The radio-monitoring services that buy our listening receiver now want it in the air, so we need an unarmed fixed-wing reconnaissance UAV to carry it. They'll fly from grass strips, but often there's only a clearing, so it must also take off and land vertically. Expect 60 a year. I'd like it to cost about €30,000 to build without the receiver, with no more than about €60,000 of airframe tooling in total.

The receiver is fixed: 236 mm across, 160 mm tall, 6.5 kg, with four M5 threads on a 160 mm circle in its base. It draws 120 W at 25 V. Its five antennas sit in 106 mm domes of 220 g each, with backs curved to a 172 mm radius, and they must look out evenly all round. The whole listening unit with its housing should come off in one piece and weigh 10 kg at most. Keep it 150 mm off the ground when parked.

Take-off mass should be 55 kg. From a strip we need four hours at 90 km/h; after a vertical take-off an hour and a half will do. Allow two minutes of hovering per flight. It must shrug off touching down at 1 m/s. Span 5.5 m at most, and taken apart no piece may be longer than 2.5 m, because it travels in a van. It'll stand outside in sun and rain. One switch on the outside must stop everything that spins and leave the flight controls alive. If some of this fights, tell me which.

**Design reasoning**

**What has to hover**

The vertical take-off sets the most, so I start there. Four rotors of 813 mm sweep 2.08 m². At 55 kg the thrust is 540 N, and the ideal power is 540^1.5 / √(2 × 1.225 × 2.08) = 5.6 kW. An engine that suits the cruise, a 100 cm³ flat twin, gives 7 N m at 7,000 rpm, or 5.1 kW. It couldn't hold the aircraft up even with perfect rotors, and an engine that could would be carried half idle for hours. So the two jobs get separate drives: petrol for cruise, and four electric rotors on their own batteries for a few minutes.

Mass comes next, and here the brief fights itself. Laminated skins and spars would be lightest, but they need a mould for every wing skin, fuselage half and boom half, and hours of hand work on each of 60 aircraft. I expect that to break the tooling and build limits, though I haven't costed it. I take vacuum-formed ASA shells, birch-plywood wing skins and aluminium tube. My tally then comes to about 63 kg dry, plus some 2 kg of cables. I size the structure for what it will weigh: 68 kg upright with 3 kg of fuel, and 74 kg from a strip with a full tank.

Each rotor should reach about 267 N at its motor's 13 N m peak, so four give 1,068 N against 667 N of weight, a ratio of 1.6. In the hover each motor needs about 13 × 167 / 267 = 8.1 N m, just under its rated 9; with so little in hand on an estimated thrust, a run on a thrust stand must confirm it.

**Keeping discs, booms and antennas apart**

A tractor propeller would put its disc and the exhaust ahead of the antennas, so the engine goes behind the fuselage. A single tail boom would then run through the disc. Two booms at 575 mm from the middle clear the 735 mm propeller by 188 mm a side, and carry an inverted V-tail.

Could the lift rotors share those booms? At 575 mm a rotor would reach in to 168 mm from the centreline, where the fuselage is already about 160 mm wide on each side. The rotors get booms of their own, 1,135 mm out, which two bolts each hold to the wing. The rotors' middle is at about y 1,160 from the nose, and I estimate the centre of mass at 1,146, so front and rear pairs work almost equally.

Each lift boom hangs on a 31.75 × 1.2 mm square tube. The longest arm, from the front motor to the pylon bolt, is 973 mm. At peak thrust the tube sees about 200 MPa through the rivet-nut holes in its top, against roughly 500 for 7075-T6. The shell round it carries only air.

The receiver could go inside the fuselage, but a ring of domes on a 172 mm radius, each standing out 56 mm, is 456 mm across, and my fuselage is about 375. So it hangs below in a spun aluminium pod on a 220 mm neck. The first domes look 36° to either side of straight ahead, and the nose wheel stands in the gap between them. Fifteen M4 screws release the pod.

**A five-metre wing in a van**

The wing has 420 mm chord and 4.99 m span, in three parts. At 3 g and 74 kg each side lifts 1,089 N. A square joiner, 41.275 × 1.5 mm, slides 350 mm into the centre spar; at the joint it bends with 691 N m, and 691,000 / 3,053 = 226 MPa. At the fuselage bolts the centre spar and the tube bonded inside it see about 254 MPa at the holes. The worst place is the lock bolt's hole, 378 mm out, where the centre spar works almost alone: 978 N m, or about 300 MPa. All three tubes are 7075, which yields near 500. The panel spars are less loaded and are 6061, with lightening holes beyond the lift booms. Plywood skins with their grain at 45° take the torsion. Stock telescoping tube leaves 0.175 mm of play at the joiner, so I gauge and pair the tubes instead of machining them.

**Wheels and moving surfaces**

The main gear is one bow of 9.53 mm 7075 plate, which is its own spring. Touching down at 1 m/s with lift still carrying the weight is 37 J. At an estimated 12 N/mm a side, each wheel rises 55 mm and pushes with about 670 N. Over the 362 mm to the saddle bolts that is 243 N m, or 255 MPa across the bolt holes. Slotted braces stay slack through this and pull only in a harder landing. There are no brakes.

One type of servo, with 3 N m peak and 2 rated, works everything.
- An aileron needs about 1.1 N m at 100 km/h and full travel, and its linkage gives 3.5.
- A ruddervator needs about 0.3 and gets 2.5.
- The throttle needs under 1 and gets 2.
- Steering needs 0.8 N m in a 0.2 g turn. The nose axle trails its pivot by 34 mm, so a side knock of 185 N makes 6.3 N m, twice the servo's peak. Before release the rigid steering rod must give way to a spring link that holds the 0.8 N m of a turn but yields before 3 N m. Its stroke has to be worked out, and the servo's gears need a test against that knock with the link in. The model still has the rigid rod.

The steering runs in two 6203 bearings whose middles stand 56 mm apart.

**Making sixty a year**

Large shells are vacuum-formed over simple tools, with 2° of draft in their sections. Ribs, frames and plates are laser-cut, which needs no tooling. Sockets, tail fittings and hatches have awkward shapes and small numbers, so they're printed in PA12. Spars are sawn and drilled. The nose leg has a curved fork, and is investment-cast in A356 and heat-treated. Engine, motors, servos, batteries, propellers, tyres, the nose wheel and most of the electronics are bought.

**Current, fuel and the one switch**

The 300 W generator covers the receiver's 120 W, two 50 W chargers for the lift batteries and about 34 W of small loads; a 25 V battery takes the servo peaks. Each lift boom has its own 44 V battery, which drops into a shrouded socket, so nobody handles a live lead. Out of the boom, though, the pack's own blades are bare and live: its plug needs a shroud or a cap before release. Fuel stays behind a sealed frame, and each cable passes it through a hole of its own in a rubber seal. The stop switch, starter plug and pump sit on the fuel's side, so they must be vapour-tight types. The stop switch cuts ignition, pump and starter with one pole and both lift contactors with the other. The servos have separate fuses and stay live.

For assembly, frames thread onto the two lower longerons and the upper two slide in, then steering, trays and shells follow, and the tank slides in from behind. In the field the centre section stays on. The panels, the tail with its booms, and the lift booms plug in and are bolted. The upper cover lifts off after four screws for service.

**Check against the brief**

- Take-off mass 55 kg: missed. It is 68 kg upright and 74 kg from a strip. I expect this is the price of the tooling and build limits. Only laminates could cure it, and I have yet to tally whether they'd save the 13 kg upright and 19 kg from a strip. Can you live with these masses, or may tooling and build cost go over your limits to pay for laminates?
- Listening unit off in one piece, under 10 kg: met, 8.8 kg: 6.5 for the receiver, 1.1 for the domes and about 1.2 for the housing and its screws.
- All-round view: evenly spaced at 72°; what the gear legs shade is to be tested.
- 150 mm clearance: met, 203 mm under the pod's screw heads with the gear unloaded, and about 190 mm once the bow sags some 25 mm under the parked weight.
- Span: met, 4.99 m against 5.5. Longest piece: met, a lift boom of 2.15 m against 2.5, with its blades turned across.
- Grass strips: to be tested. The take-off run at 74 kg on 152 mm main wheels, and the landing run without brakes, have yet to be worked out.
- 90 km/h: to be tested. At a lift-to-drag ratio of 7, drag is 104 N and needs 2.6 kW of thrust power. That is a high throttle setting.
- Four hours: to be tested. About 8.5 kg of fuel at 1.5 kg/h gives 5.7 h. The 3 kg after a vertical take-off gives 2 h against 1.5.
- Vertical take-off and landing: to be tested. The rotors should give 1.6 times the weight.
- Two minutes of hover: to be tested. 616 Wh at about 14 kW is 2.6 minutes.
- 1 m/s touchdown: missed until the steering has its spring link, since a side knock at the nose wheel puts twice the servo's peak on its gears. The bow works out at 255 MPa; a drop test must also prove the axles and the nose leg.
- Sun and rain: ASA, paint, sealed plywood and rubber caps serve this; to be tested.
- One switch: met in the wiring; both lines are to be tested on every aircraft.
- Cost and tooling: not costed. Formed shells, laser-cut parts and stock tube serve them, but tool quotes and a priced parts list with its labour must be set against €60,000 and €30,000 before release.

There is one more weakness. The centre of mass lies at 18% of the chord, ahead of the usual quarter. That is stable, but it costs some trim drag.

design.py (build123d, millimetres) builds the pieces and their assembly, and ends with product, the parts list, where each made piece names the folder of its shop programs. Part 1 of 6:

FILE: design.py
"""Twin-boom reconnaissance UAV with a pusher engine, four lift rotors and a receiver pod.
x runs along the span (the aircraft's left is +x), y aft from the nose tip, z up from the runway."""
import math
from bisect import bisect
from collections import namedtuple
from functools import cache

from build123d import *


SIDES = (1, -1)  # left, right
SEAM = 0.09  # half the glue line between two half shells
BOND = 0.15  # glue line round ribs and plugs
COVER_GAP, LEAD_IN = 1, 0.5
SEAT_PRESS, STRETCH = 0.01, 0.97  # a bearing's seat grips by so much; rubber is moulded so much smaller than what it grips
PITCH = {3: 0.5, 4: 0.7, 5: 0.8, 6: 1, 8: 1.25, 10: 1.5, 12: 1}
CLEAR = {3: 3.4, 4: 4.5, 5: 5.5, 6: 6.6, 10: 10.2, 12: 12.2}
TAPPING_D, TAPPING_PILOT, CLOSE_M5, CLINCH_HOLE = 2.9, 2.2, 5.2, 4.2
INSERT_L, RIVET_NUT = 5, (5, 8)  # M3 heat-set insert: length; M3 rivet nut: body and length

# Fuselage. Rows: y, half width, keel, crown, height of the widest line, fullness above and below it (2 is an ellipse)
HULL = ((0, 0, 562, 562, 562, 2, 2), (55, 94, 491, 678, 563, 2.1, 2.1), (200, 160, 452, 771, 565, 2.2, 2.3), (400, 186, 441, 821, 567, 2.2, 2.7),
        (650, 183, 440, 820, 570, 2.3, 3.1), (950, 165, 444, 791, 574, 2.8, 3.3), (1200, 149, 452, 768, 579, 3.6, 4.3), (1385, 139, 461, 740, 583, 4.2, 4.5))
HULL_END, HULL_WALL, MOULD_DRAFT = HULL[-1][0], 1.6, 2
COVER = Location((0, 108, 613), (2.7, 0, 0))  # on the upper cover's long seam, at its front end
COVER_L, COVER_RAMP = 790, 48
BELLY = Location((0, 122, 511), (0, 180, 0))  # likewise, looking down
BELLY_L, BELLY_RAMP = 843, 65
COVER_SCREWS = ((215, 630), (790, 657))
BELLY_SCREWS = ((168, 499), (580, 499), (682, 499), (922, 499))
LINER_Y, LINER_Z, LINER_WALL, LINER_IN = (128, 980), (486, 672), 1.5, HULL_WALL + 0.1
SILLS, SILL_WALL = (((42, LINER_Y[0] - 0.2), 595), ((872, 915), LINER_Z[1] + 0.6)), 1.5  # under the upper cover's front and rear seams: ends, lower edge
BAR, BAR_X, BAR_Z, TOP_BAR_X = 12.7, 85, 500, 112  # longerons
STRUT, STRUT_WALL, STRUT_Y, STRUT_END = 14.287, 1.5, (255, 760), 12  # from the lower longerons behind the nose gear up to the upper ones
POST_Y, POST_Z, POST_SCREWS_Z = 1186, 636, (644, 662)  # under the front wing bolts
FRAME_T, FRAME_RIM = (6, 6, 6, 3, 3.04, 6), 26
FRAME_Y = (144, 460, 740, 988, POST_Y - BAR / 2 - FRAME_T[4], HULL_END - FRAME_T[5])  # front faces
FRAME_GROMMETS = [*((s * 130, z) for s in SIDES for z in (560, 612)), (16, 483)]  # in the tank frame; the wing frame has seals in line with the first four
SEALS = {"Lower left": {"pitot": (-4.8, 2.1, 3), "static": (-4.8, -2.1, 3), "main loop": (-0.8, -5.6, 3), "engine line": (4.8, -2.6, 3), "lift line": (1.5, 4.3, 4)},
         "Upper left": {"left wing": (0, -3.8, 7), "generator": (0, 4, 6), "throttle": (5.9, 0.6, 3)},
         "Lower right": {"ignition": (0, -3, 4), "front blade": (5.2, 0.5, 3), "rear blade": (-5.2, 0.5, 3)},
         "Upper right": {"right wing": (0, -3.8, 7), "pump": (5, 2, 3), "mast": (-1, 4, 3)}}  # each lead has a hole of its own: x, z, diameter
SEAL_SQUEEZE = 0.8  # a side; it closes the holes on their leads
DOUBLER_H, DOUBLER_Y, GEAR_SLEEVE = 19.05, (1181, 1378), 23.5  # under the longerons, over the main gear
SLEEVE_D, SLEEVE_WALL = 12.7, 3  # round the gear's bolts
BAR_TOP, BAR_LOW = BAR_Z + BAR / 2, BAR_Z - BAR / 2
FILLER_AT, STOP_AT, STARTER_PLUG_AT = (1012, 724), (1015, 538), (1322, 520)
GNSS_Y, GNSS_D, LOOP_Y, LOOP_W, LOOP_H, LOOP_D, LOOP_LEG = 600, 110, 30, 18, 24, 2.5, 16
BLADES_Y, BLADES_X = (1140, 1352), 28
SADDLE_SEAM_Y, SADDLE_SEAM_Z, SCRIBE = (950, 1250), 675, (1.588, 0.4)  # the wing's saddle is formed with the halves, and its seam is scribed with a ball: diameter, depth
SIDE_HOLES = (*((y, z, d) for y in (1114, 1147) for z, d in ((638, 4), (660, 2.5))), *((y, z, 2.5) for y in (1326, 1342) for z in (632, 660)))  # y, z, diameter; they air the tank bay
NOSE_SCOOP, NOSE_SCOOP_WALL, NOSE_SCOOP_AT = (28, 38, 12), 2.5, (140, 56)  # width, length, height; y and x on the belly panel
DRAIN_AT, VENT_AT, VENT_HOLE = (1000, 14), (1335, 105), 8  # in the belly, y and x: the tank bay's drains, the way out for the tank's vent hose

# Equipment
TRAY_W, TRAY_T, TRAY_Y, BATTERY_TRAY_Y = 182, 1.52, (470, 736), (750, 975)
TANK_Y, TANK_W, TANK_H, TANK_R, TANK_WALL, TANK_ROOM = (995, 1345), 206, 178, 22, 2.4, 1.5
TANK_FLOOR_T, TANK_FLOOR_L, TANK_FLOORS_Y = 4, 184, (1084, 1273)
TANK_Z = BAR_TOP + TANK_FLOOR_T
TANK_PORTS_X, TANK_PORTS_Y = (-50, 0, 50), 1030  # filler, feed, vent: all in the roof, above the fuel
TANK_STRAPS_Y, STRAP_W, STRAP_T = (1050, 1150), 20, 1
BOARD_L, BOARD_W, BOARD_T, BOARD_AT, BOARD_LIFT = 160, 96, 1.6, (0, 678), 6
BOARD_HOLES = [(sx * (BOARD_L / 2 - 5), sy * (BOARD_W / 2 - 5)) for sx in SIDES for sy in SIDES]
BOARD_PLUGS = {"receiver": (-49, 37), "battery": (-24, 37), "generator": (-4, 37), "ignition": (17, 37), "starter": (29, 37), "engine line": (41, 37), "lift line": (55, 37), "radio": (71, 28),
               "right wing": (-58, -28), "steering": (-29, -28), "autopilot": (0, -28), "throttle": (29, -28), "left wing": (58, -28)}
AUTOPILOT, AUTOPILOT_AT = (48, 90, 28), (-40, 545)
RADIO, RADIO_AT = (52, 80, 20), (40, 545)
BATTERY, BATTERY_AT = (60, 135, 50), (-28, 900)
CONTACTOR, MAIN_CONTACTOR_AT, STARTER_CONTACTOR_AT = (30, 50, 18), (-45, 790), (-3, 790)
RECTIFIER, RECTIFIER_AT = (50, 80, 28), (48, 815)
PUMP, PUMP_Z = (34, 66, 34), 595  # on the firewall, in the tank bay
IGNITION, IGNITION_AT = (28, 62, 22), (-125, 65)  # on the engine plate
LUG, LUG_T = 5, 2  # a unit's fixing holes stand so far from its ends

# Wing: y from the leading edge, z from the chord. A flank is a chain of (radius, angle) arcs and a straight to its aim
WING_Y, WING_Z, INCIDENCE, CHORD, SKIN = 1070, 740, 5, 420, 1
WING = Location((0, WING_Y, WING_Z), (-INCIDENCE, 0, 0))
Foil = namedtuple("Foil", "upper lower aim chord hinge")
EDGE = SKIN + SEAM  # half the trailing edge
WING_FOIL = Foil(((19, 50), (90, 20), (280, 17), (660, None)), ((11, 65), (87, 22), (750, None)), (CHORD, EDGE), CHORD, 318)  # close to NACA 4415
CENTRE_X, PANEL_GAP = 715, 0.6
TIP_X, TIP_L = 2450, 45
PANEL_X = CENTRE_X + PANEL_GAP
SPAR, SPAR_AT, REAR_SPAR, REAR_SPAR_AT, SPAR_WALL = 44.45, (120, 14.5), 19.05, (290, 12.5), 1.5
PANEL_SPAR_WALL, SPAR_WINDOW, SPAR_WINDOWS_X = 1.4, 25, (range(1290, 2420, 45), range(1672, 2420, 45))  # lightening holes beyond the lift boom: in its webs, and further out in its flanges
JOINER, JOINER_WALL, JOINER_X, JOINER_BEVEL, LOCK_X = 41.275, 1.5, (365, 965), 20, 378  # the next size of telescoping tube; its slanted end leads it in
SPAR_DOUBLER_WALL, SPAR_DOUBLER_X = 1.2, 350  # a tube of the joiner's size, bonded into the middle of the centre spar
TUBE_BAND = 0.15  # of each sliding face of these tubes
REAR_JOINER, REAR_JOINER_WALL, REAR_JOINER_X = 15.875, 1.5, (670, 870)
JOINER_AT, REAR_JOINER_AT = ((y, z - (spar - joiner) / 2 + SPAR_WALL + 0.03) for (y, z), spar, joiner in ((SPAR_AT, SPAR, JOINER), (REAR_SPAR_AT, REAR_SPAR, REAR_JOINER)))  # on the spars' floors
LOCK_NUT = (26, 25.4, 12.7)
LOCK_SLOT, LOCK_SLOT_X = (90, 22), 348
RIB_T, RIB_END, RIB_HOLES = 3, 400, ((58, 10, 34), (190, 16, 35.8), (245, 15, 30))
ROOT_RIB_X, ROOT_RIB_T = 135, 3.04
CENTRE_RIBS, PANEL_RIBS, BAY_RIBS = (285, 415, 548.5, 601.5, 712), (719, 900, 1075, 1247, 2353, 2448.5), (1510, 1700, 1915, 2135)  # a comb jig holds them at these stations for bonding
STRINGER, STRINGERS_Y = (4, 10), {1: (86, 154, 215, 268), -1: (164, 268)}  # under the upper and the lower skin
NOSE_STRIP_T, NOSE_STRIP_LAP = 1, 5  # behind the leading edge's seam; degrees that it reaches into the lower flank's second arc
SPARS = ((SPAR, SPAR_AT), (REAR_SPAR, REAR_SPAR_AT))
SPAR_SLEEVE_WALL, LOAD_PLATES, SEATS_L, SEAT_Z = 1.5, ((40, 4.76), (30, 3.04)), (25.4, 19.05), -21  # each wing bolt clamps its spar between a plate and a seat, over a flush sleeve
BOLT_HEAD_HOLE, BOLT_CAP = 13, (18, 2)  # in the upper skins; the cap that seals it: diameter, height
AILERON_X, SURFACE_GAP, AILERON_TRAVEL, AILERON_DROOP = (1250, 2350), 2, 20, 10
AILERON_HATCH = (1605, 215)
WEB_T, KNUCKLE, LEAF, LEAF_T, HINGE_OPEN, KNUCKLE_L = 4, 1.8, 14, 0.8, 28, 50
CONNECTOR, CONNECTOR_BOOT, CONNECTOR_X = (21.8, 18, 20), (12, 24, 11), 60  # in the lower skin: diameter, below, above; its angled outlet: diameter, reach, below
BLIND_MATE, BLIND_MATE_KEY = (35.6, 15), (3, 13.8)  # at the transport joints: diameter, length; the key's width and reach
PITOT_X, PITOT_Z, PITOT_D, PITOT_OUT, PITOT_IN = 562, -4.6, 6, 70, (24, 44)
MAST_X, MAST_D, MAST_WALL, MAST_H, MAST_BEND, MAST_TIP, MAST_HEAD_D = -650, 11.112, 2, 291, 28, 22, 18

# Tail, in the wing's frame
BOOM_X, BOOM_Z, BOOM_D, BOOM_WALL = 575, 15, 38.1, 1.2
SOCKET_D, SOCKET_BORE, SOCKET_W, SOCKET_Y, NOTCH_Y, BOOM_CABLE_Z = 47, 38.4, 49.7, (190, 460), 246, 26
FUNNEL = (1.1, 8)  # leads a boom into its socket
TAIL_Y, TAIL_SLOPE, TAIL_CHORD = 1255, 38, 210
TAIL_RIG, TAIL_BEND = 5, 200  # the tail is set so much flatter than the wing and the booms, by a bend of this radius behind each boom's end
TAIL_ARCS = ((6, 50), (26, 22), (114, None))
TAIL_FOIL = Foil(TAIL_ARCS, TAIL_ARCS, (145, 10.5), TAIL_CHORD, 145)
TAIL_RISE, TAIL_SLANT = BOOM_X * math.tan(math.radians(TAIL_SLOPE)), BOOM_X / math.cos(math.radians(TAIL_SLOPE))
STUB, PLUG, APEX_R, CHANNEL = 40, 25, 22, (52, 132)
TAIL_L = TAIL_SLANT - 2 * STUB - 0.6
TAIL_SPAR_D, TAIL_SPAR_WALL, TAIL_SPAR_Y, TAIL_SPAR_END = 19.05, 1.2, 36, 24
TAIL_RIBS, TAIL_HATCH_Y, TAIL_TRAVEL, TAIL_DROOP = (-180, -50, 50, 180), 94, 25, 12
BLISTER, BLISTER_X = (22, 6), 75
TAIL_SOCKET_Y = (-45, 60)  # mouth and floor, from the tail's leading edge
BOOM_Y = (319, TAIL_Y + TAIL_SOCKET_Y[1])
BOOM_BOLTS_Y, BOLT_PAD, BOOM_SLEEVE = (445, TAIL_Y - 22), 25, 36.8
FIN_Y, FIN_Z, FIN_H, FIN_ROOT, FIN_TIP, FIN_SWEEP, FIN_TONGUE = 16, -26, 122, (115, 12), (38, 6), 52, (5, 50, 11)

# Servos of the 40 x 20 size, and their links
SERVO, SERVO_AXIS, SERVO_HOLES, SERVO_LUG_Z = (40, 20, 38), 10, (48, 10), (-10, -7.5)
ARM_R, ARM_Z, EYE_W, EYE_TO_ROD = 26, (3, 6), 5, 11
HATCH, HATCH_LAP, HATCH_T, HATCH_SERVO, RING_T = (54, 58), 10, 2, (15, -10, 10.2), 4.76
HATCH_SCREWS = [(sx * (HATCH[0] + HATCH_LAP) / 2, sy * (HATCH[1] + HATCH_LAP) / 2) for sx in SIDES for sy in SIDES]
HORN_T, HORN_FOOT, HORN_PIN, HORN_R = 3.04, (28, 20), (-8, 15), 5.5

# Lift booms: y from a datum in the pylon, z from the spar's axis
LIFT_X, LIFT_Y, LIFT_Z, LIFT_TILT, LIFT_WALL = 1135, 1313, 632, 1.2, 1
ROTORS_Y, ROTOR_SPACING = -150, 1900  # the middle of the rotors and of the spar lies at the aircraft's centre of mass; each motor stands forward in its nacelle
MOTORS_Y = {end: ROTORS_Y + end * ROTOR_SPACING / 2 for end in (-1, 1)}  # front, rear
BEAM = ((-1212, 0, -44, -44, -44, 2, 2), (-1160, 33, -68, 18, -32, 2, 2), (-1060, 45, -58, 64, -8, 2.2, 2.3), (-800, 47, -42, 83, 14, 2.7, 3.1), (-500, 45, -32, 87, 26, 3.5, 4),
        (-180, 45, -26, 92, 31, 4, 4), (230, 44, -23, 79, 28, 3.8, 4), (600, 41, -21, 62, 20, 3.3, 4), (760, 39, -20, 51, 14, 3.2, 3.7), (885, 31, -22, 30, 2, 2.5, 2.6), (935, 0, -6, -6, -6, 2, 2))
FRONT_NACELLE = ((-1192, 0, -52, -52, -52, 2, 2), (-1130, 66, -136, -10, -50, 2.2, 2.5), (-1040, 84, -161, 2, -50, 2.3, 2.8), (-900, 76, -146, 4, -48, 2.3, 2.6), (-780, 54, -108, 0, -42, 2.2, 2.3), (-660, 0, -18, -18, -18, 2, 2))
REAR_NACELLE = ((510, 0, -10, -10, -10, 2, 2), (620, 30, -62, 0, -26, 2, 2), (720, 54, -112, 6, -38, 2.2, 2.3), (840, 74, -160, 8, -46, 2.4, 2.7), (900, 57, -134, 6, -42, 2.2, 2.5), (928, 0, -14, -14, -14, 2, 2))
NACELLE_RIM = -104
HOOD, HOOD_Y = Location((0, -1210, -40), (12.5, 0, 0)), (-50, 620)  # on the nose cover's seam
DECK, DECK_L = Location((0, 180, 56), (-2.3, 0, 0)), 760  # on the battery cover's seam
BULKHEADS = ((-800, 61, (52, 28, 36)), (192, 65, (52, 28, 36)), (640, 46, (36, 16, 29)), (760, 41, (30, 14, 27)))  # y, height of the cover's screws, window
BULKHEAD_T, BULKHEAD_HOLE_X, BULKHEAD_HOLE_D, HOOD_POST_Y = 10, 27, 16, -1170
LIFT_SPAR, LIFT_SPAR_WALL, LIFT_SPAR_L, FORMER_Y, FORMER_T = 31.75, 1.2, ROTOR_SPACING + 70, -520, 4
LIFT_SPAR_Y = (ROTORS_Y - LIFT_SPAR_L / 2, ROTORS_Y + LIFT_SPAR_L / 2)
MOUNT, MOUNT_WALL, MOUNT_BOLT = (63.5, 66, 50.8), 3, 20
MOTOR_D, MOTOR_H, MOTOR_PCD, MOTOR_PINS = 107, 55, 56, 12
ROTOR_D, ROTOR_PITCH, ROTOR_HUB, ROTOR_ANGLES = 813, 280, (48, 15), (8, 21, 11, 0)
CRUSH_D, CRUSH_WALL, CRUSH_HOLE = 9.525, 2, 9.6  # sleeves round the bolts through thin tubes
PYLON_T, PYLON_Y, PYLON_FOOT, PYLON_WINDOW, PYLON_BOLTS_Y = 2.28, (-145, 61), -11, (110, 42, 27), (-127, 43)  # the window's length, height and middle
PYLON_BLOCK_H, PYLON_BLOCK_BOLT = 19.05, 10
LIFT_BATTERY, LIFT_BATTERY_Y, LIFT_STRAPS = (64, 400, 36), 430, (-110, 110)
LIFT_SOCKET, LIFT_BLADE, LIFT_BLADES_X, LIFT_SOCKET_SCREWS_X = (56, 26, 20), (4, 16, 14), 20, 8  # the battery's plug drops into it
LIFT_SOCKET_Y = LIFT_BATTERY_Y - (LIFT_BATTERY[1] + LIFT_SOCKET[1]) / 2 - 1
ESC, ESC_Y = (35, 80, 18), (-738, 700)
LIFT_CONTACTOR, LIFT_CONTACTOR_Y, CHARGER, CHARGER_Y = (38, 60, 22), 128, (30, 64, 18), -195
SCOOP, SCOOPS_Y, VENT_D = (36, 34, 10), (-73, 147), 10
LIFT_SIDE_HOLES, LIFT_DRAIN_Y = ((-53, 46), (-53, 19)), -190

# Engine module: from the crankshaft's axis
CRANK_Z, FIREWALL_T, ISOLATOR, ISOLATOR_AT, PLATE, PLATE_T = 595, 3.04, (25, 30), (60, 75), (400, 204), 4.76
PLATE_Y = HULL_END + FIREWALL_T + ISOLATOR[1] + PLATE_T  # its rear face
PLATE_Z, ENGINE_BOLT, CYLINDER_Y, PROP_Y = -14, 38, 82, 178
PROP_D, PROP_PITCH, PROP_HUB, PROP_PCD, PROP_PILOT, PROP_ANGLE, PROP_WASHER = 735, 254, (60, 24), 36, 10, 41, (50, 4.76)  # a stock 29 x 10
GROMMET_X, GROMMET_Z, GROMMET_HOLE = 72, 615, 20
THROTTLE_Z, THROTTLE_SERVO_X, THROTTLE_TRAVEL, CARB_Y = 62, 115, 80, 46

# Landing gear
STEER_Y, STEER_TRAVEL, STEER_SERVO_Y, NOSE_AXLE = 190, 30, 290, (224, 115)
NOSE_FLOOR_Y, NOSE_FLOOR_T, NOSE_FLOOR_SCREW_Y = (152, 345), 4.76, 228  # a third pair of screws stands behind the steering head
HEAD_Z, HEAD_D, HEAD_FLANGE, HEAD_PCD = 437, 48, (70, 6), 54
SHAFT_D, SLIP_D, COLLAR, SHAFT_FILLET, STEER_BEARING = 17, 16.96, (23, 4), 1.5, (17, 40, 12)  # bearing 6203
ARM_SEAT_D, STEER_HUB_D, STEER_ARM_T, STEER_HOLE = 12, 20, 5, 30
JOURNAL_D, STEER_ARM_BORE = SHAFT_D + SEAT_PRESS, ARM_SEAT_D + 0.03
BLOCK_Z, BLOCK_H, BLOCK_W, BLOCK_NOSE, BLOCK_TIP = 393, 20, 30, 29, 37
BLOCK_WEDGE, BLOCK_SCREW_SEAT = 15, (9.525, 13)  # its nose is bevelled from below; the leg's screw is sunk there: diameter, depth
LEG_Z, LEG_HEAD, LEG_W = BLOCK_Z + BLOCK_H, (52, 21), 32
LEG = ((172, 423, 19), (140, 423, 20), (106, 416, 21), (72, 397, 23), (47, 365, 23), (38, 327, 23), (48, 290, 23), (70, 260, 24))
FORK_ANGLE, FORK_L, FORK_T, FORK_X, FORK_CROTCH = 43, 178, 28, (37, 49), 126
NOSE_TYRE, NOSE_RIM_D, MAIN_TYRE, MAIN_RIM_D, MAIN_AXLE = (230, 54), 164, (152, 46), 66, (1335, 76)
WHEEL_BEARING, SPACER = (10, 26, 8), (14.287, 19)  # bearing 6000
CONE_FOOT_D, CONE_LANDS = 19.05, (2, 4)  # a main wheel stands off its plate on a cone: its foot, and its straight lengths at the plate and at the bearing
HUB_W, HUB_FLANGE_D, HUB_FLANGE_T, HUB_RECESS_D, HUB_BORE = 42, 74, 3, (58, 64), 22
HUB_HOLES, HUB_HOLE_D, HUB_HOLE_PCD = 8, 12, 45
BOW_Y, BOW_T, BOW_TOP, BOW_W, BOW_TIP_W = 1280, 9.53, BAR_LOW - DOUBLER_H - GEAR_SLEEVE, 76, 46
BOW_WAIST = (244, 64)  # just beyond the brace's bracket: so far down the leg, and so wide
BOW_KNEE, BOW_X, BOW_SLOPE, BOW_R, BOW_FOOT_Z = 160, 404, 43, (78, 100), 70  # outer faces; inner radii
BOW_BOLTS_Y, AXLE_PLATE_T, AXLE_PLATE_BOLTS = (-25, 25), 6.35, (146, 88)
KEEL_T, KEEL_R, KEEL_W, KEEL_FOOT, KEEL_Y, KEEL_PIN = 4.76, 7.5, 200, (70, 298), 1280, (41, 309)
KEEL_EAR = (102, 22)  # across both ears, and their height
BRACKET, BRACKET_T, BRACKET_L, BRACKET_S, BRACKET_BOLT = 25.4, 4.76, 52, 218, 16
BRACE_W, BRACE_T, BRACE_EYE = 12, 3.04, 20
BRACE_PLAY = 30  # each brace is a limit strap: its slot lets the leg spring freely through an ordinary landing, and it pulls only in a hard one
BRACE_BUSH, BRACE_HOLE, BRACE_WASHER = BRACE_T + 0.3, 9.7, (5.3, 15, 1.2)  # the bolts clamp the bushes, and leave the brace free
BRACKET_Y = KEEL_Y + BRACE_BUSH

# Receiver pod
POD_Y, POD_Z, POD_R, POD_WALL, POD_CORNER, POD_WAIST, POD_SHOULDER, POD_CONE, POD_MOUTH = 600, 206, 172, 0.91, 48, 362, 36, 25, 126
LID_T, LID_R, LID_TOP, LID_SCREW_R, LID_SCREWS, LID_HOLE = 1.52, 151, 446, 138, 12, 60
NECK_R, NECK_T, NECK_Z, NECK_SCREW_Z, NECK_SCREWS, NECK_BOLT_Y, NECK_HOLE = 110, 1.9, 421, 430, 15, 45, 120
DOME_D, DOME_Z, DOME_OUT, DOMES, DOME_SCREW = 106, 309, 56, 5, 32
RECEIVER, RECEIVER_PCD = (236, 160), 160

X, Y, Z, O = Vector(1, 0, 0), Vector(0, 1, 0), Vector(0, 0, 1), Vector(0, 0, 0)
BASE = (Align.CENTER, Align.CENTER, Align.MIN)
HANG = (Align.CENTER, Align.CENTER, Align.MAX)


def sin(a): return math.sin(math.radians(a))
def cos(a): return math.cos(math.radians(a))
def tan(a): return math.tan(math.radians(a))
def spot(frame, *p): return (frame * Pos(*p)).position
def way(frame, v): return spot(frame, v) - frame.position
def facing(point, direction): return Plane(Vector(point), z_dir=Vector(direction)).location
def across(y): return Location((0, y, 0), (90, 0, 0))  # a plate that stands across the fuselage, with its back at y
def chordwise(x): return Pos(x, 0, 0) * Plane.YZ.location
def circle_of(count, r, first=0): return [(r * cos(first + 360 * k / count), r * sin(first + 360 * k / count)) for k in range(count)]
def corners(x, y): return [(sx * x, sy * y) for sx in SIDES for sy in SIDES]


# ---------------------------------------------------------------- holes

Bore = namedtuple("Bore", "at along d depth thread sink", defaults=(0, 0))  # depth: to the drill's shoulder; thread: the tapped length; sink: the chamfer at its mouth


def tapped(at, along, d, length, blind=False):
    return Bore(Vector(at), Vector(along), d, length + (3 * PITCH[d] if blind else 2), length if blind else length + 2)


def drilled(at, along, d, length):
    return Bore(Vector(at), Vector(along), d, length + 1)


def drill(bores, lead=3):
    """Cuts the holes out of the piece that is being built."""
    for b in bores:
        mouth = Plane(b.at - b.along * lead, z_dir=b.along)
        add(Solid.make_cylinder(b.d / 2, lead + (b.thread or b.depth), mouth), mode=Mode.SUBTRACT)
        if b.sink:
            add(Solid.make_cone(b.d / 2 + b.sink + 1, b.d / 2 - 1, b.sink + 2, mouth.offset(lead - 1)), mode=Mode.SUBTRACT)
        if 0 < b.thread < b.depth:
            r = (b.d - PITCH[b.d]) / 2
            add(Solid.make_cylinder(r, lead + b.depth, mouth) + Solid.make_cone(r, 0, r / tan(59), mouth.offset(lead + b.depth)), mode=Mode.SUBTRACT)


def through(points, t, d, tap=False):
    """Holes down through a plate of thickness t."""
    return [(tapped if tap else drilled)((x, y, t), -Z, d, t) for x, y in points]


# ---------------------------------------------------------------- moulded bodies

def spread(rows, y):
    """A measure along the body that stays smooth round its closed ends."""
    t = min(max((y - rows[0][0]) / (rows[-1][0] - rows[0][0]), 0), 1)
    return math.sqrt(t) if rows[-1][1] else math.acos(1 - 2 * t) / math.pi


@cache
def battens(rows):
    """The natural splines through the rows: their knots, and their curvature there."""
    us, bends = [spread(rows, r[0]) for r in rows], []
    for column in list(zip(*rows))[1:]:
        sweep = [(0, 0)]
        for k in range(1, len(us) - 1):
            a, b = us[k] - us[k - 1], us[k + 1] - us[k]
            pivot = 2 * (a + b) - a * sweep[-1][0]
            sweep.append((b / pivot, (6 * ((column[k + 1] - column[k]) / b - (column[k] - column[k - 1]) / a) - a * sweep[-1][1]) / pivot))
        bend = [0]
        for c, d in reversed(sweep):
            bend.insert(0, d - c * bend[0])
        bends.append(bend)
    return us, bends


def station(rows, u):
    us, bends = battens(rows)
    k = min(max(bisect(us, u) - 1, 0), len(us) - 2)
    h = us[k + 1] - us[k]
    t = (u - us[k]) / h
    y = rows[0][0] + (rows[-1][0] - rows[0][0]) * (u * u if rows[-1][1] else (1 - math.cos(math.pi * u)) / 2)
    return y, *((1 - t) * a + t * b - h * h / 6 * t * (1 - t) * ((2 - t) * m[k] + (1 + t) * m[k + 1]) for a, b, m in zip(rows[k][1:], rows[k + 1][1:], bends))


def outer_point(rows, u, angle):
    y, half, keel, crown, mid, above, below = station(rows, u)
    n, high = (above, crown - mid) if angle >= 0 else (below, mid - keel)
    r = (abs(cos(angle)) ** n + abs(sin(angle)) ** n) ** (-1 / n)
    x = half * r * cos(angle)
    return Vector(x, y, mid + (high - tan(MOULD_DRAFT) * x) * r * sin(angle))


def normal_at(rows, u, angle):
    along = outer_point(rows, u + 1e-4, angle) - outer_point(rows, u - 1e-4, angle)
    return along.cross(outer_point(rows, u, angle + 0.02) - outer_point(rows, u, angle - 0.02)).normalized()


def skin_point(rows, u, angle, wall=0):
    """On the left half, from -90 at the keel to 90 at the crown, and so far under the outside."""
    return outer_point(rows, u, angle) - normal_at(rows, u, angle) * wall if wall else outer_point(rows, u, angle)


def root_of(f, low, high, steps=20):
    for _ in range(steps):
        middle = (low + high) / 2
        low, high = (low, middle) if f(middle) > 0 else (middle, high)
    return (low + high) / 2


def half_section(rows, y, wall, count=20):
    points, inside = [], lambda u: min(max(u, 0.002), 1.01 if rows[-1][1] else 0.998)
    for k in range(count + 1):
        angle, u = 180 * k / count - 90, inside(spread(rows, y))
        for _ in range(5 if wall else 0):
            here = skin_point(rows, u, angle, wall).Y
            u = inside(u + (y - here) * 1e-4 / (skin_point(rows, u + 1e-4, angle, wall).Y - here))
        p = skin_point(rows, u, angle, wall)
        points.append(Vector(p.X if 0 < k < count else 0, y, p.Z))
    return points


def flank_through(points, side=1):
    points = [Vector(side * p.X, p.Y, p.Z) for p in points]
    ends = [Vector(side * s * abs(b.X - a.X), 0, abs(b.X - a.X) * tan(MOULD_DRAFT)) for s, a, b in ((1, *points[:2]), (-1, *points[-2:]))]
    return Edge.make_spline(points, ends, parameters=list(range(len(points))), scale=False)


def section(rows, y, wall, half=False):
    points = half_section(rows, y, wall)
    return Wire([flank_through(points), Edge.make_line(points[-1], points[0]) if half else flank_through(points, -1)])


@cache
def body(rows, wall=0, half=True, count=40):
    """The smooth solid through the rows, or the room inside a wall; half: only its left half."""
    blunt = 3 + max(wall, 0)  # the half width at which a closed end is cut off
    tip = blunt / (station(rows, 0.01)[1] * 100), rows[-1][1] or blunt / (station(rows, 0.99)[1] * 100)
    last = 1 if rows[-1][1] else 1 - tip[1]
    ys = [skin_point(rows, tip[0] + (last - tip[0]) * k / count, 0, wall).Y for k in range(count + 1)]
    return Solid.make_loft([section(rows, y, wall, half) for y in (ys[:-1] + [rows[-1][0]] if rows[-1][1] else ys)])


def former_outline(rows, y, t, wall):
    """The largest flat outline that stands inside the wall from y to y + t."""
    faces = [half_section(rows, y + d, wall) for d in (0, t)]
    middle = (faces[0][0] + faces[0][-1]) / 2
    points = [min(a, b, key=lambda p: math.hypot(p.X, p.Z - middle.Z)) for a, b in zip(*faces)]
    points = [Vector(p.X, 0, p.Z) for p in points]
    return Face(Wire([flank_through(points), flank_through(points, -1)])).rotate(Axis.X, -90)


def seat(rows, y, z=None, x=None, side=1):
    """The place on the outside at y, and at height z or under the belly at x; its z axis points outward."""
    u = spread(rows, y)
    angle = root_of(lambda a: outer_point(rows, u, a).Z - z, -90, 90) if x is None else root_of(lambda a: outer_point(rows, u, a).X - x, -90, 0)
    p, n = outer_point(rows, u, angle), normal_at(rows, u, angle)
    n = Vector(side * n.X, n.Y, n.Z)
    return Plane(Vector(side * p.X, p.Y, p.Z), x_dir=Y - n * n.Y, z_dir=n).location


def crown_seat(rows, y):
    n = normal_at(rows, spread(rows, y), 89)
    return Location((0, y, station(rows, spread(rows, y))[3]), (math.degrees(math.atan(-n.Y / n.Z)), 0, 0))


def sag(rows, place, r):
    """How far the outside falls away from a seat at the radius r: the least and the most."""
    def outside(p):
        _, half, keel, crown, mid, above, below = station(rows, spread(rows, p.Y))
        n, high = (above, crown - mid) if p.Z >= mid else (below, mid - keel)
        return (abs(p.X) / half) ** n + (abs(p.Z - mid) / (high - tan(MOULD_DRAFT) * abs(p.X))) ** n - 1
    falls = [-root_of(lambda h, p=spot(place, a, b, 0), n=way(place, Z): outside(p + n * h), -4, 2, 12) for a, b in circle_of(8, r)]
    return min(falls), max(falls)


def on_skin(rows, place, hole): return place * Pos(0, 0, -sag(rows, place, hole / 2)[0])
def under_skin(rows, place, r, wall): return place * Pos(0, 0, -wall - sag(rows, place, r)[1]) * Rot(180, 0, 0)
def skin_hole(place, d, depth=6): return Bore(place.position, -way(place, Z), d, depth)


def prism(line, *closing, reach=300):
    """What lies inside a line on the plane x = 0, closed through further corners, on both sides."""
    line = Wire(line)
    ends = [line @ 1, *closing, line @ 0]
    face = Face(Wire([*line.edges(), *(Edge.make_line(a, b) for a, b in zip(ends, ends[1:]))]))
    return Solid.extrude(face.moved(Pos(-reach, 0, 0)), X * 2 * reach)


def opening_line(frame, length, ramp, radii=(4, 3.3)):
    """The edge of a cover's opening in the fuselage side: down the ramp, along the seam and up again."""
    g = COVER_GAP
    with BuildLine(Plane.YZ) as line:
        Polyline((-g * tan(ramp / 2) - 110 * cos(ramp), 110 * sin(ramp) - g), (-g * tan(ramp / 2), -g), (length + g, -g), (length + g, 190))
        fillet(line.vertices().group_by(Axis.Y)[1][0], radii[0])
        fillet(line.vertices().sort_by_distance((0, length, 0))[0], radii[1])
    return Wire(line.edges()).moved(frame)


def cover_front(frame, ramp, end):
    """In plan, where a cover's inner face meets its ramp; end: 90 for the crown, -90 for the keel."""
    def point(angle):
        local = lambda u: spot(frame.inverse(), skin_point(HULL, u, angle, HULL_WALL))
        return local(root_of(lambda u: (p := local(u)).Y * sin(ramp) + p.Z * cos(ramp), 0.05, 0.5))
    last = root_of(lambda share: -point(end * (1 - share)).Z - 16, 0, 1, 10)
    left = [Vector(abs(p.X), p.Y, 0) for p in (point(end * (1 - last * k / 8)) for k in range(1, 9))]
    return Edge.make_spline([*(Vector(-p.X, p.Y, 0) for p in reversed(left)), Vector(0, point(end).Y, 0), *left])


# ---------------------------------------------------------------- aerofoils

def flank(foil, side, inset=0, until=None):
    """The edges of the upper (1) or lower (-1) flank on the plane x = 0, from the nose to y = until."""
    at = lambda r, a: Vector(0, centre[0] - r * cos(a), side * (centre[1] + r * sin(a)))
    edges, turned, centre, radius = [], 0, (0, SEAM), 0
    for r, angle in foil.upper if side > 0 else foil.lower:
        centre, radius = (centre[0] + (r - radius) * cos(turned), centre[1] - (r - radius) * sin(turned)), r
        if angle is None:  # as far as the straight that leaves it for the aim
            dy, dz = foil.aim[0] - centre[0], foil.aim[1] - centre[1]
            angle = 180 - math.degrees(math.atan2(dz, dy) + math.acos(r / math.hypot(dy, dz))) - turned
        edges.append(Edge.make_three_point_arc(*(at(r - inset, turned + angle * k / 2) for k in range(3))))
        turned += angle
    start, run = at(radius - inset, turned), Vector(0, foil.aim[0], side * foil.aim[1]) - at(radius, turned)
    return [*edges, Edge.make_line(start, start + run * (((until or foil.aim[0]) - start.Y) / run.Y))]


@cache
def flat_at(foil, side, y):
    """On the straight part of a flank, with z upward."""
    line = flank(foil, side, until=y)[-1]
    return Location(line @ 1, (math.degrees(math.atan2((line % 1).Z, (line % 1).Y)), 0, 0))


@cache
def flank_at(foil, side, y, inset):
    """Anywhere on a flank, so far under the outside, with z outward."""
    line = Wire(flank(foil, side, inset))
    t = root_of(lambda t: (line @ t).Y - y, 0, 1)
    return Plane(line @ t, x_dir=X, z_dir=X.cross(line % t) * side).location


def joined(*chains):
    """The face inside chains of edges whose ends are joined by straight lines."""
    chains = [c if isinstance(c, list) else [c] for c in chains]
    edges = []
    for chain, after in zip(chains, chains[1:] + chains[:1]):
        a = chain[-1] @ 1 if isinstance(chain[-1], Edge) else chain[-1]
        b = after[0] @ 0 if isinstance(after[0], Edge) else after[0]
        edges += [e for e in chain if isinstance(e, Edge)] + [Edge.make_line(a, b)]
    return Face(Wire(edges))


def backward(edges): return [e.reversed(reconstruct=True) for e in reversed(edges)]
def foil_face(foil, inset=0, until=None): return joined(flank(foil, 1, inset, until), backward(flank(foil, -1, inset, until)))
def skin_face(foil, side, until=None): return joined(flank(foil, side, 0, until), backward(flank(foil, side, SKIN, until)))
def laid_flat(face): return Plane.YZ.to_local_coords(face)
def skin_end(foil): return foil.hinge - KNUCKLE - 0.3
def web_front(foil): return foil.hinge - KNUCKLE - WEB_T
def hinge_point(foil): return Vector(0, foil.hinge, flat_at(foil, 1, foil.hinge).position.Z - KNUCKLE)


def tail_face():
    return joined(flank(TAIL_FOIL, 1), Vector(0, TAIL_CHORD, EDGE), Vector(0, TAIL_CHORD, -EDGE), backward(flank(TAIL_FOIL, -1)))


@cache
def wedge(foil, inset=0):
    """A control surface's corners about its hinge line: top front, trailing edge above and below, bottom front."""
    hinge, tail = hinge_point(foil), foil.chord - foil.hinge
    front = Vector(0, cos(HINGE_OPEN), sin(HINGE_OPEN))
    lines = []
    for side in SIDES:
        a, b = flat_at(foil, side, foil.hinge).position - hinge, Vector(0, tail, side * EDGE - hinge.Z)
        run = (b - a) / tail
        a -= Z * side * inset * run.length
        lines.append((a + run * ((KNUCKLE + inset - a.dot(front)) / run.dot(front)), a, run))
    (top, a, up), (bottom, b, low) = lines
    end = min(tail, (a.Z - b.Z - 2) / (low.Z - up.Z))
    return [(round(p.Y, 2), round(p.Z, 2)) for p in (top, a + up * end, b + low * end, bottom)]


def horn_place(foil):
    """The horn's foot on the surface's underside, about the hinge line."""
    (ya, za), (yb, zb) = wedge(foil)[3], wedge(foil)[2]
    run = Vector(0, yb - ya, zb - za).normalized()
    return Plane(Vector(0, ya, za) + run * 3 + run.cross(X) * 0.1, x_dir=run, z_dir=run.cross(X)).location


# ---------------------------------------------------------------- where the groups stand

def lift_frame(side): return Location((side * LIFT_X, LIFT_Y, LIFT_Z), (-LIFT_TILT, 0, 0))
def tail_frame(side): return TAIL * Pos(side * BOOM_X / 2, 0, TAIL_RISE / 2) * Rot(0, side * TAIL_SLOPE, 0)
def tail_root(side): return WING * Pos(side * BOOM_X, TAIL_Y, BOOM_Z)
def motor_frame(side, end): return lift_frame(side) * Pos(0, MOTORS_Y[end], -LIFT_SPAR / 2)
def wheel_frame(x, axle): return Location((x, *axle), (0, 90, 0))


TAIL_BEND_AT = Vector(0, TAIL_SOCKET_Y[1], TAIL_BEND)
RIGGED = Location(TAIL_BEND_AT, (TAIL_RIG, 0, 0)) * Pos(-TAIL_BEND_AT)  # from a tail root's socket to its panel
TAIL = tail_root(0) * RIGGED
WING_IN_LIFT = lift_frame(0).inverse() * WING
ENGINE = Pos(0, PLATE_Y, CRANK_Z)
PLATE_FACE = ENGINE * Rot(90, 0, 0) * Rot(0, 180, 0)  # on the engine plate's rear face, z aft
PROP = ENGINE * Pos(0, PROP_Y, 0) * Rot(0, -PROP_ANGLE, 0) * Rot(-90, 0, 0)
POD = Pos(0, POD_Y, 0)
FORK = Location((0, *NOSE_AXLE), (180 - FORK_ANGLE, 0, 0))  # y from the axle up the fork
MAIN_WHEEL_X = BOW_X + AXLE_PLATE_T + SPACER[1] * 1.5 + WHEEL_BEARING[2]
STRINGERS = [flank_at(WING_FOIL, face, y, SKIN + BOND) for face, ys in STRINGERS_Y.items() for y in ys]
SLEEVES_X = (TOP_BAR_X, -TOP_BAR_X, LIFT_X, -LIFT_X)
TOP_BAR = WING * Pos(0, 0, SEAT_Z - BAR / 2)
TOP_BAR_Y = [(y - TOP_BAR.position.Y) / cos(INCIDENCE) for y in (FRAME_Y[2] - 4, HULL_END)]
FIREWALL_BOLTS = [(s * x, z) for x, z in ((BAR_X, BAR_Z), (TOP_BAR_X, spot(TOP_BAR, 0, TOP_BAR_Y[1], 0).Z)) for s in SIDES]
MOTORS = [(side, end) for side in SIDES for end in (-1, 1)]
HATCHES = [WING * Pos(s * AILERON_HATCH[0], 0, 0) * flat_at(WING_FOIL, -1, AILERON_HATCH[1]) for s in SIDES] + [tail_frame(s) * flat_at(TAIL_FOIL, -1, TAIL_HATCH_Y) for s in SIDES]
HINGES = [WING * Pos(X * s * sum(AILERON_X) / 2 + hinge_point(WING_FOIL)) for s in SIDES] + [tail_frame(s) * Pos(hinge_point(TAIL_FOIL)) for s in SIDES]
DROOPS = (-AILERON_DROOP, AILERON_DROOP, -TAIL_DROOP, -TAIL_DROOP)
SURFACES = [h * Rot(a, 0, 0) for h, a in zip(HINGES, DROOPS)]
AILERON_L, RUDDERVATOR_L = AILERON_X[1] - AILERON_X[0] - 2 * SURFACE_GAP, TAIL_L - 2 * SURFACE_GAP
HORNS = [Pos(x + HATCH_SERVO[0] + ARM_Z[1], 0, 0) * horn_place(foil) for x, foil in [(s * (AILERON_HATCH[0] - sum(AILERON_X) / 2), WING_FOIL) for s in SIDES] + [(0, TAIL_FOIL)] * 2]

class Linkage:
    """A servo's arm, pushrod and the lever that it works, in the plane of the arm. pin: the lever's pin at neutral."""

    def __init__(self, name, servo, pivot, pin, neutral, travel, drawn=0):
        flat = lambda p: Vector(*tuple(spot(servo.inverse(), p))[:2])
        self.name, self.servo, self.axis, self.pivot, self.lever, self.neutral = name, servo, way(servo, Z), flat(pivot), flat(pin) - flat(pivot), neutral
        self.length = (flat(pin) - Vector(cos(neutral), sin(neutral)) * ARM_R).length
        angle = self.arm_angle(drawn)
        self.arm = servo * Rot(0, 0, angle)
        self.arm_range = sorted(round(self.arm_angle(a) - angle, 1) for a in (-travel, travel))
        a, b = Vector(cos(angle), sin(angle)) * ARM_R, self.pin(drawn)
        self.pins = [servo * Pos(p.X, p.Y, ARM_Z[1]) for p in (a, b)]
        self.eyes = [servo * Plane((p.X, p.Y, ARM_Z[1] + 0.1), x_dir=q - p, z_dir=Z).location for p, q in ((a, b), (b, a))]
        self.rod_length = round(self.length - 2 * EYE_TO_ROD)
        self.rod = self.eyes[0] * Pos((self.length - self.rod_length) / 2, 0, EYE_W / 2) * Rot(0, -90, 0)

    def pin(self, turn):
        return self.pivot + self.lever.rotate(Axis.Z, turn)

    def arm_angle(self, turn):
        p = self.pin(turn)
        swing = math.degrees(math.acos((ARM_R ** 2 + p.length ** 2 - self.length ** 2) / (2 * ARM_R * p.length)))
        return self.neutral + min(((math.degrees(math.atan2(p.Y, p.X)) + s * swing - self.neutral + 180) % 360 - 180 for s in SIDES), key=abs)


STEER_SERVO = Location((0, STEER_SERVO_Y, BAR_TOP + NOSE_FLOOR_T - SERVO_LUG_Z[0]), (0, 0, 90))
STEER_ARM_Z = STEER_SERVO.position.Z + ARM_Z[1]
THROTTLE_SERVO = ENGINE * Location((THROTTLE_SERVO_X, -SERVO_LUG_Z[0], THROTTLE_Z), (-90, 0, 0))
THROTTLE = THROTTLE_SERVO * Pos(-THROTTLE_SERVO_X, 0, 0)
LINKS = [Linkage("steering", STEER_SERVO, (0, STEER_Y, 0), (ARM_R, STEER_Y, 0), -90, STEER_TRAVEL),
         Linkage("throttle", THROTTLE_SERVO, THROTTLE.position, spot(THROTTLE, 0, -ARM_R, 0), -90, THROTTLE_TRAVEL / 2, -THROTTLE_TRAVEL / 2),
         *(Linkage(name, hatch * Pos(HATCH_SERVO) * Plane.YZ.location, hinge.position, spot(hinge * horn, HORN_PIN[0], 0, HORN_PIN[1]), -90, travel, droop)
           for name, hatch, hinge, horn, travel, droop in zip(("left aileron", "right aileron", "left ruddervator", "right ruddervator"), HATCHES, HINGES, HORNS, [AILERON_TRAVEL] * 2 + [TAIL_TRAVEL] * 2, DROOPS))]
SERVO_SCREWS = [(SERVO[0] / 2 - SERVO_AXIS + x / 2, y / 2) for x, y in corners(*SERVO_HOLES)]

COVER_SEATS = [seat(HULL, y, z, side=s) for s in SIDES for y, z in COVER_SCREWS]
BELLY_SEATS = [seat(HULL, y, z, side=s) for s in SIDES for y, z in BELLY_SCREWS]
FILLER_SEAT, STOP_SEAT, STARTER_PLUG_SEAT = seat(HULL, *FILLER_AT, side=-1), seat(HULL, *STOP_AT), seat(HULL, *STARTER_PLUG_AT)
BLADE_SEATS = [seat(HULL, y, x=BLADES_X) for y in BLADES_Y]
VENT_SEAT, NOSE_SCOOP_SEAT = (seat(HULL, y, x=x) for y, x in (VENT_AT, NOSE_SCOOP_AT))
GNSS_SEAT = crown_seat(HULL, GNSS_Y)
LOOP_SEAT = seat(HULL, LOOP_Y, outer_point(HULL, spread(HULL, LOOP_Y), 84).Z)
BULKHEAD_SEATS = [[seat(BEAM, y, z, side=s) for s in SIDES] for y, z, _ in BULKHEADS]
HOOD_SEATS, DECK_SEATS = [crown_seat(BEAM, HOOD_POST_Y), *BULKHEAD_SEATS[0]], sum(BULKHEAD_SEATS[1:], [])
CONNECTORS = [Pos(s * x, 0, 0) * flat_at(WING_FOIL, -1, RIB_HOLES[1][0]) * Rot(0, 0, turn) for x, turns in ((CONNECTOR_X, (0, 180)), (LIFT_X, (-90, -90))) for s, turn in zip(SIDES, turns)]  # on the wing: over the fuselage, over the pylons
PITOT = Location((PITOT_X, 0, PITOT_Z), (INCIDENCE, 0, 0))
BOLT_HEAD_SEATS = [flank_at(WING_FOIL, 1, y, 0) for _, (y, _) in SPARS]


def in_frame(frame, bores): return [b._replace(at=spot(frame.inverse(), b.at), along=way(frame.inverse(), b.along)) for b in bores]
def mirrored(bores): return [b._replace(at=Vector(-b.at.X, b.at.Y, b.at.Z), along=Vector(-b.along.X, b.along.Y, b.along.Z)) for b in bores]
def lugs(size, at=(0, 0)): return [(at[0], at[1] + s * (size[1] / 2 + LUG)) for s in SIDES]
def tray_screws(ends): return [(s * BAR_X, y) for s in SIDES for y in (ends[0] + 20, ends[1] - 20)]


NOSE_FLOOR_SCREWS = tray_screws(NOSE_FLOOR_Y) + [(s * BAR_X, NOSE_FLOOR_SCREW_Y) for s in SIDES]


# ---------------------------------------------------------------- fuselage

def wing_seat_line():
    return Wire(backward(flank(WING_FOIL, -1, -COVER_GAP, 330)) + [Edge.make_line((0, -COVER_GAP, -SEAM), (0, -COVER_GAP, SEAM))] + flank(WING_FOIL, 1, -COVER_GAP)[:3]).moved(WING)


def shell_holes(side):
    holes = [drilled((side * BAR_X, BOW_Y + y, BOW_TOP + 4), Z, SLEEVE_D + 1.3, 14) for y in BOW_BOLTS_Y]
    holes += [skin_hole(seat(HULL, y, z, side=side), d) for y, z, d in SIDE_HOLES] + [skin_hole(seat(HULL, DRAIN_AT[0], x=DRAIN_AT[1], side=side), 4)]
    if side < 0:
        return holes + [skin_hole(FILLER_SEAT, CLEAR[12])]
    return holes + [skin_hole(VENT_SEAT, VENT_HOLE)] + [skin_hole(p, CLEAR[12]) for p in (STOP_SEAT, STARTER_PLUG_SEAT, *BLADE_SEATS)] + [skin_hole(LOOP_SEAT * Pos(s * LOOP_W / 2, 0, 0), LOOP_D + 0.5) for s in SIDES]


def saddle_seam(side, count=12):
    """The way of the ball's centre; it runs out of the skin at both ends."""
    (front, rear), (d, depth) = SADDLE_SEAM_Y, SCRIBE
    return [spot(seat(HULL, front + (rear - front) * k / count, SADDLE_SEAM_Z, side=side), 0, 0, d / 2 - (depth if 0 < k < count else -0.1)) for k in range(count + 1)]


@cache
def trimmed_half():
    with BuildPart() as half:
        add(body(HULL))
        split(bisect_by=Plane.YZ.offset(SEAM))
        add(body(HULL, HULL_WALL), mode=Mode.SUBTRACT)
        split(bisect_by=Plane.XZ.offset(BOND - HULL_END))
        add(prism(opening_line(COVER, COVER_L, COVER_RAMP), spot(COVER, 0, COVER_L, 300), spot(COVER, 0, -100, 300)), mode=Mode.SUBTRACT)
        add(prism(opening_line(BELLY, BELLY_L, BELLY_RAMP)), mode=Mode.SUBTRACT)
        add(prism(wing_seat_line(), spot(WING, 0, 130, 120), spot(WING, 0, 330, 120)), mode=Mode.SUBTRACT)
        seam = Edge.make_spline(saddle_seam(1))
        with BuildSketch(Plane(seam @ 0, x_dir=X, z_dir=seam % 0)):
            Circle(SCRIBE[0] / 2)
        sweep(path=seam, mode=Mode.SUBTRACT)
    return half.part


def make_fuselage_half(side):
    with BuildPart() as half:
        add(trimmed_half() if side > 0 else trimmed_half().mirror(Plane.YZ))
        drill(shell_holes(side))
    return half.part


def liner_holes(side): return [skin_hole(p, CLEAR[4], 8) for p in COVER_SEATS + BELLY_SEATS if p.position.X * side > 0]


def make_liner(side):
    """Doubles the fuselage side, and stands out above and below it as the covers' flange."""
    with BuildPart() as liner:
        add(body(HULL, LINER_IN))
        with Locations((150, sum(LINER_Y) / 2, sum(LINER_Z) / 2)):
            Box(200, LINER_Y[1] - LINER_Y[0], LINER_Z[1] - LINER_Z[0], mode=Mode.INTERSECT)
        add(body(HULL, LINER_IN + LINER_WALL), mode=Mode.SUBTRACT)
        drill(liner_holes(1))
        if side < 0:
            mirror(about=Plane.YZ, mode=Mode.REPLACE)
    return liner.part


def make_sill(k):
    """Carries the upper cover's flange over the crown, so that rain finds no open seam."""
    (front, rear), foot = SILLS[k]
    with BuildPart() as sill:
        add(body(HULL, LINER_IN, False))
        with Locations((0, (front + rear) / 2, foot)):
            Box(400, rear - front, 300, align=BASE, mode=Mode.INTERSECT)
        add(body(HULL, LINER_IN + SILL_WALL, False), mode=Mode.SUBTRACT)
    return sill.part


def cover_blank(frame, length, ramp, end):
    with BuildPart() as blank:
        add(body(HULL, 0, False).moved(frame.inverse()))
        with BuildSketch():
            front = cover_front(frame, ramp, end)
            add(joined(front, front @ 1 + X * 120, Vector((front @ 1).X + 120, length), Vector((front @ 0).X - 120, length), front @ 0 - X * 120))
        extrude(amount=300, dir=Z, mode=Mode.INTERSECT)
        add(body(HULL, HULL_WALL, False).moved(frame.inverse()), mode=Mode.SUBTRACT)
    return blank.part


def cover_holes(): return in_frame(COVER, [skin_hole(p, CLEAR[4]) for p in COVER_SEATS] + [skin_hole(GNSS_SEAT, CLEAR[12])])
def belly_holes(): return in_frame(BELLY, [skin_hole(p, CLEAR[4]) for p in BELLY_SEATS] + [skin_hole(NOSE_SCOOP_SEAT * Pos(-6, 0, 0), VENT_D)])


BELLY_OPENINGS = ((STEER_Y - BELLY.position.Y, HEAD_D / 2 + 1.5), (POD_Y - BELLY.position.Y, NECK_R + 1.5))


def make_upper_cover():
    with BuildPart() as cover:
        add(cover_blank(COVER, COVER_L, COVER_RAMP, 90))
        drill(cover_holes())
    return cover.part


def make_belly_panel():
    with BuildPart() as panel:
        add(cover_blank(BELLY, BELLY_L, BELLY_RAMP, -90))
        for y, r in BELLY_OPENINGS:
            with Locations((0, y, 0)):
                Cylinder(r, 100, align=BASE, mode=Mode.SUBTRACT)
        drill(belly_holes())
    return panel.part


def make_nose_scoop():
    """Its mouth faces forward, and leads cooling air through the belly panel to the avionics."""
    (w, length, h), wall = NOSE_SCOOP, NOSE_SCOOP_WALL
    with BuildPart() as scoop:
        with BuildSketch(Plane.XZ):
            Polygon((-length / 2, -h), (length / 2, -h), (length / 2, wall), (-length / 2, h), align=None)
        extrude(amount=w / 2, both=True)
        fillet(scoop.edges().filter_by(Plane.XZ).group_by(Axis.Z)[-1], 4)
        with BuildSketch(Plane.XZ):
            Polygon((-length / 2, -h), (length / 2 - 2 * wall, -h), (length / 2 - 2 * wall, 1), (-length / 2, h - wall), align=None)
        extrude(amount=w / 2 - wall, both=True, mode=Mode.SUBTRACT)
        add(body(HULL, -0.1, False).moved(NOSE_SCOOP_SEAT.inverse()), mode=Mode.SUBTRACT)
    return scoop.part


def top_bar_z(y): return spot(TOP_BAR, 0, (y - TOP_BAR.position.Y) / cos(INCIDENCE), 0).Z


POST_SCREWS = [(s * TOP_BAR_X, z) for s in SIDES for z in POST_SCREWS_Z]
STRUT_X, STRUT_ENDS = (BAR_X + TOP_BAR_X) / 2, (Vector(0, STRUT_Y[0], BAR_Z), Vector(0, STRUT_Y[1], top_bar_z(STRUT_Y[1])))
STRUT_RUN = STRUT_ENDS[1] - STRUT_ENDS[0]


def make_frame(k):
    """The three front frames are bonded to the liners, and stand clear of the covers. The wing frame (3) is sealed: it keeps the tank bay's vapour from the electrics."""
    y, t, lined = FRAME_Y[k], FRAME_T[k], LINER_Y[0] < FRAME_Y[k] < LINER_Y[1]
    wall = (LINER_IN + LINER_WALL if lined else HULL_WALL) + 0.1
    under_wing, ledge, on_foot = y > WING_Y, top_bar_z(y + t / 2) - BAR / 2 - 0.4, (Align.CENTER, Align.MIN)
    with BuildPart() as frame:
        with BuildSketch() as outline:
            add(former_outline(HULL, y, t, wall))
            if under_wing:
                with Locations((0, spot(WING, 0, y - WING_Y, SEAT_Z - 1).Z)):
                    Rectangle(400, 200, align=on_foot, mode=Mode.SUBTRACT)
                with Locations((0, TANK_Z - 0.5)):  # the tank slides out aft
                    RectangleRounded(TANK_W + 2 * TANK_ROOM, TANK_H + 0.5 + TANK_ROOM if k == 4 else 300, TANK_R, align=on_foot, mode=Mode.SUBTRACT)
            elif k < 2:
                with BuildSketch(mode=Mode.SUBTRACT):
                    add(former_outline(HULL, y, t, FRAME_RIM + wall))
                    with Locations((0, BAR_TOP + 16)):
                        Rectangle(400, 200, align=(Align.CENTER, Align.MAX), mode=Mode.SUBTRACT)
            elif k == 2:
                window = (BAR_TOP + 14, min(outline.sketch.bounding_box().max.Y - 36, 745))
                with Locations((0, sum(window) / 2)):
                    RectangleRounded(2 * TOP_BAR_X - 44, window[1] - window[0], 24, mode=Mode.SUBTRACT)
                with Locations(*[(s * 122, z) for s in SIDES for z in (560, 615)]):  # cables
                    SlotOverall(36, 26, rotation=90, mode=Mode.SUBTRACT)
                with Locations(*[(s * (STRUT_X - STRUT / 2), BAR_Z + STRUT_RUN.Z * (y + t / 2 - STRUT_Y[0]) / STRUT_RUN.Y) for s in SIDES]):
                    Rectangle(2 * STRUT + 1, STRUT + 6, mode=Mode.SUBTRACT)
            if k == 5:
                with Locations((0, ledge)):
                    Rectangle(2 * TOP_BAR_X + BAR + 0.2, 60, align=on_foot, mode=Mode.SUBTRACT)
            elif k > 1:
                with Locations(*[(s * TOP_BAR_X, ledge) for s in SIDES]):
                    Rectangle(BAR + 0.2, BAR + (30 if under_wing else 0.8), align=on_foot, mode=Mode.SUBTRACT)
            with Locations(*[(s * BAR_X, BAR_Z) for s in SIDES]):
                Rectangle(BAR + 0.2, BAR + 0.2, mode=Mode.SUBTRACT)
            if k in (3, 4):
                with Locations(*FRAME_GROMMETS[:len(SEALS) if k == 3 else None]):
                    Circle(GROMMET_HOLE / 2, mode=Mode.SUBTRACT)
            else:
                with Locations((0, 483)):
                    SlotOverall(100 if k else 50, 20 if k < 5 else 14, mode=Mode.SUBTRACT)
            if k == 4:
                with Locations(*POST_SCREWS):
                    Circle(CLEAR[4] / 2, mode=Mode.SUBTRACT)
                with Locations((-34, 483)):
                    SlotOverall(60, 20, mode=Mode.SUBTRACT)
        extrude(amount=t, dir=Z)
    return frame.part


def strut_holes(): return [drilled((x, STRUT / 2, 0), -Y, CLOSE_M5, STRUT) for x in (0, STRUT_RUN.length)]


def make_nose_strut():
    """With the longerons it makes a truss, which takes the nose gear's load aft to the wing."""
    return box_tube(STRUT, STRUT_WALL, -STRUT_END, STRUT_RUN.length + STRUT_END, strut_holes())


def post_holes():
    return [tapped(spot(TOP_BAR, 0, SPAR_AT[0], -BAR / 2), -way(TOP_BAR, Z), 6, 17, True), *(tapped((0, POST_Y - BAR / 2, z), Y, 4, BAR) for z in POST_SCREWS_Z)]
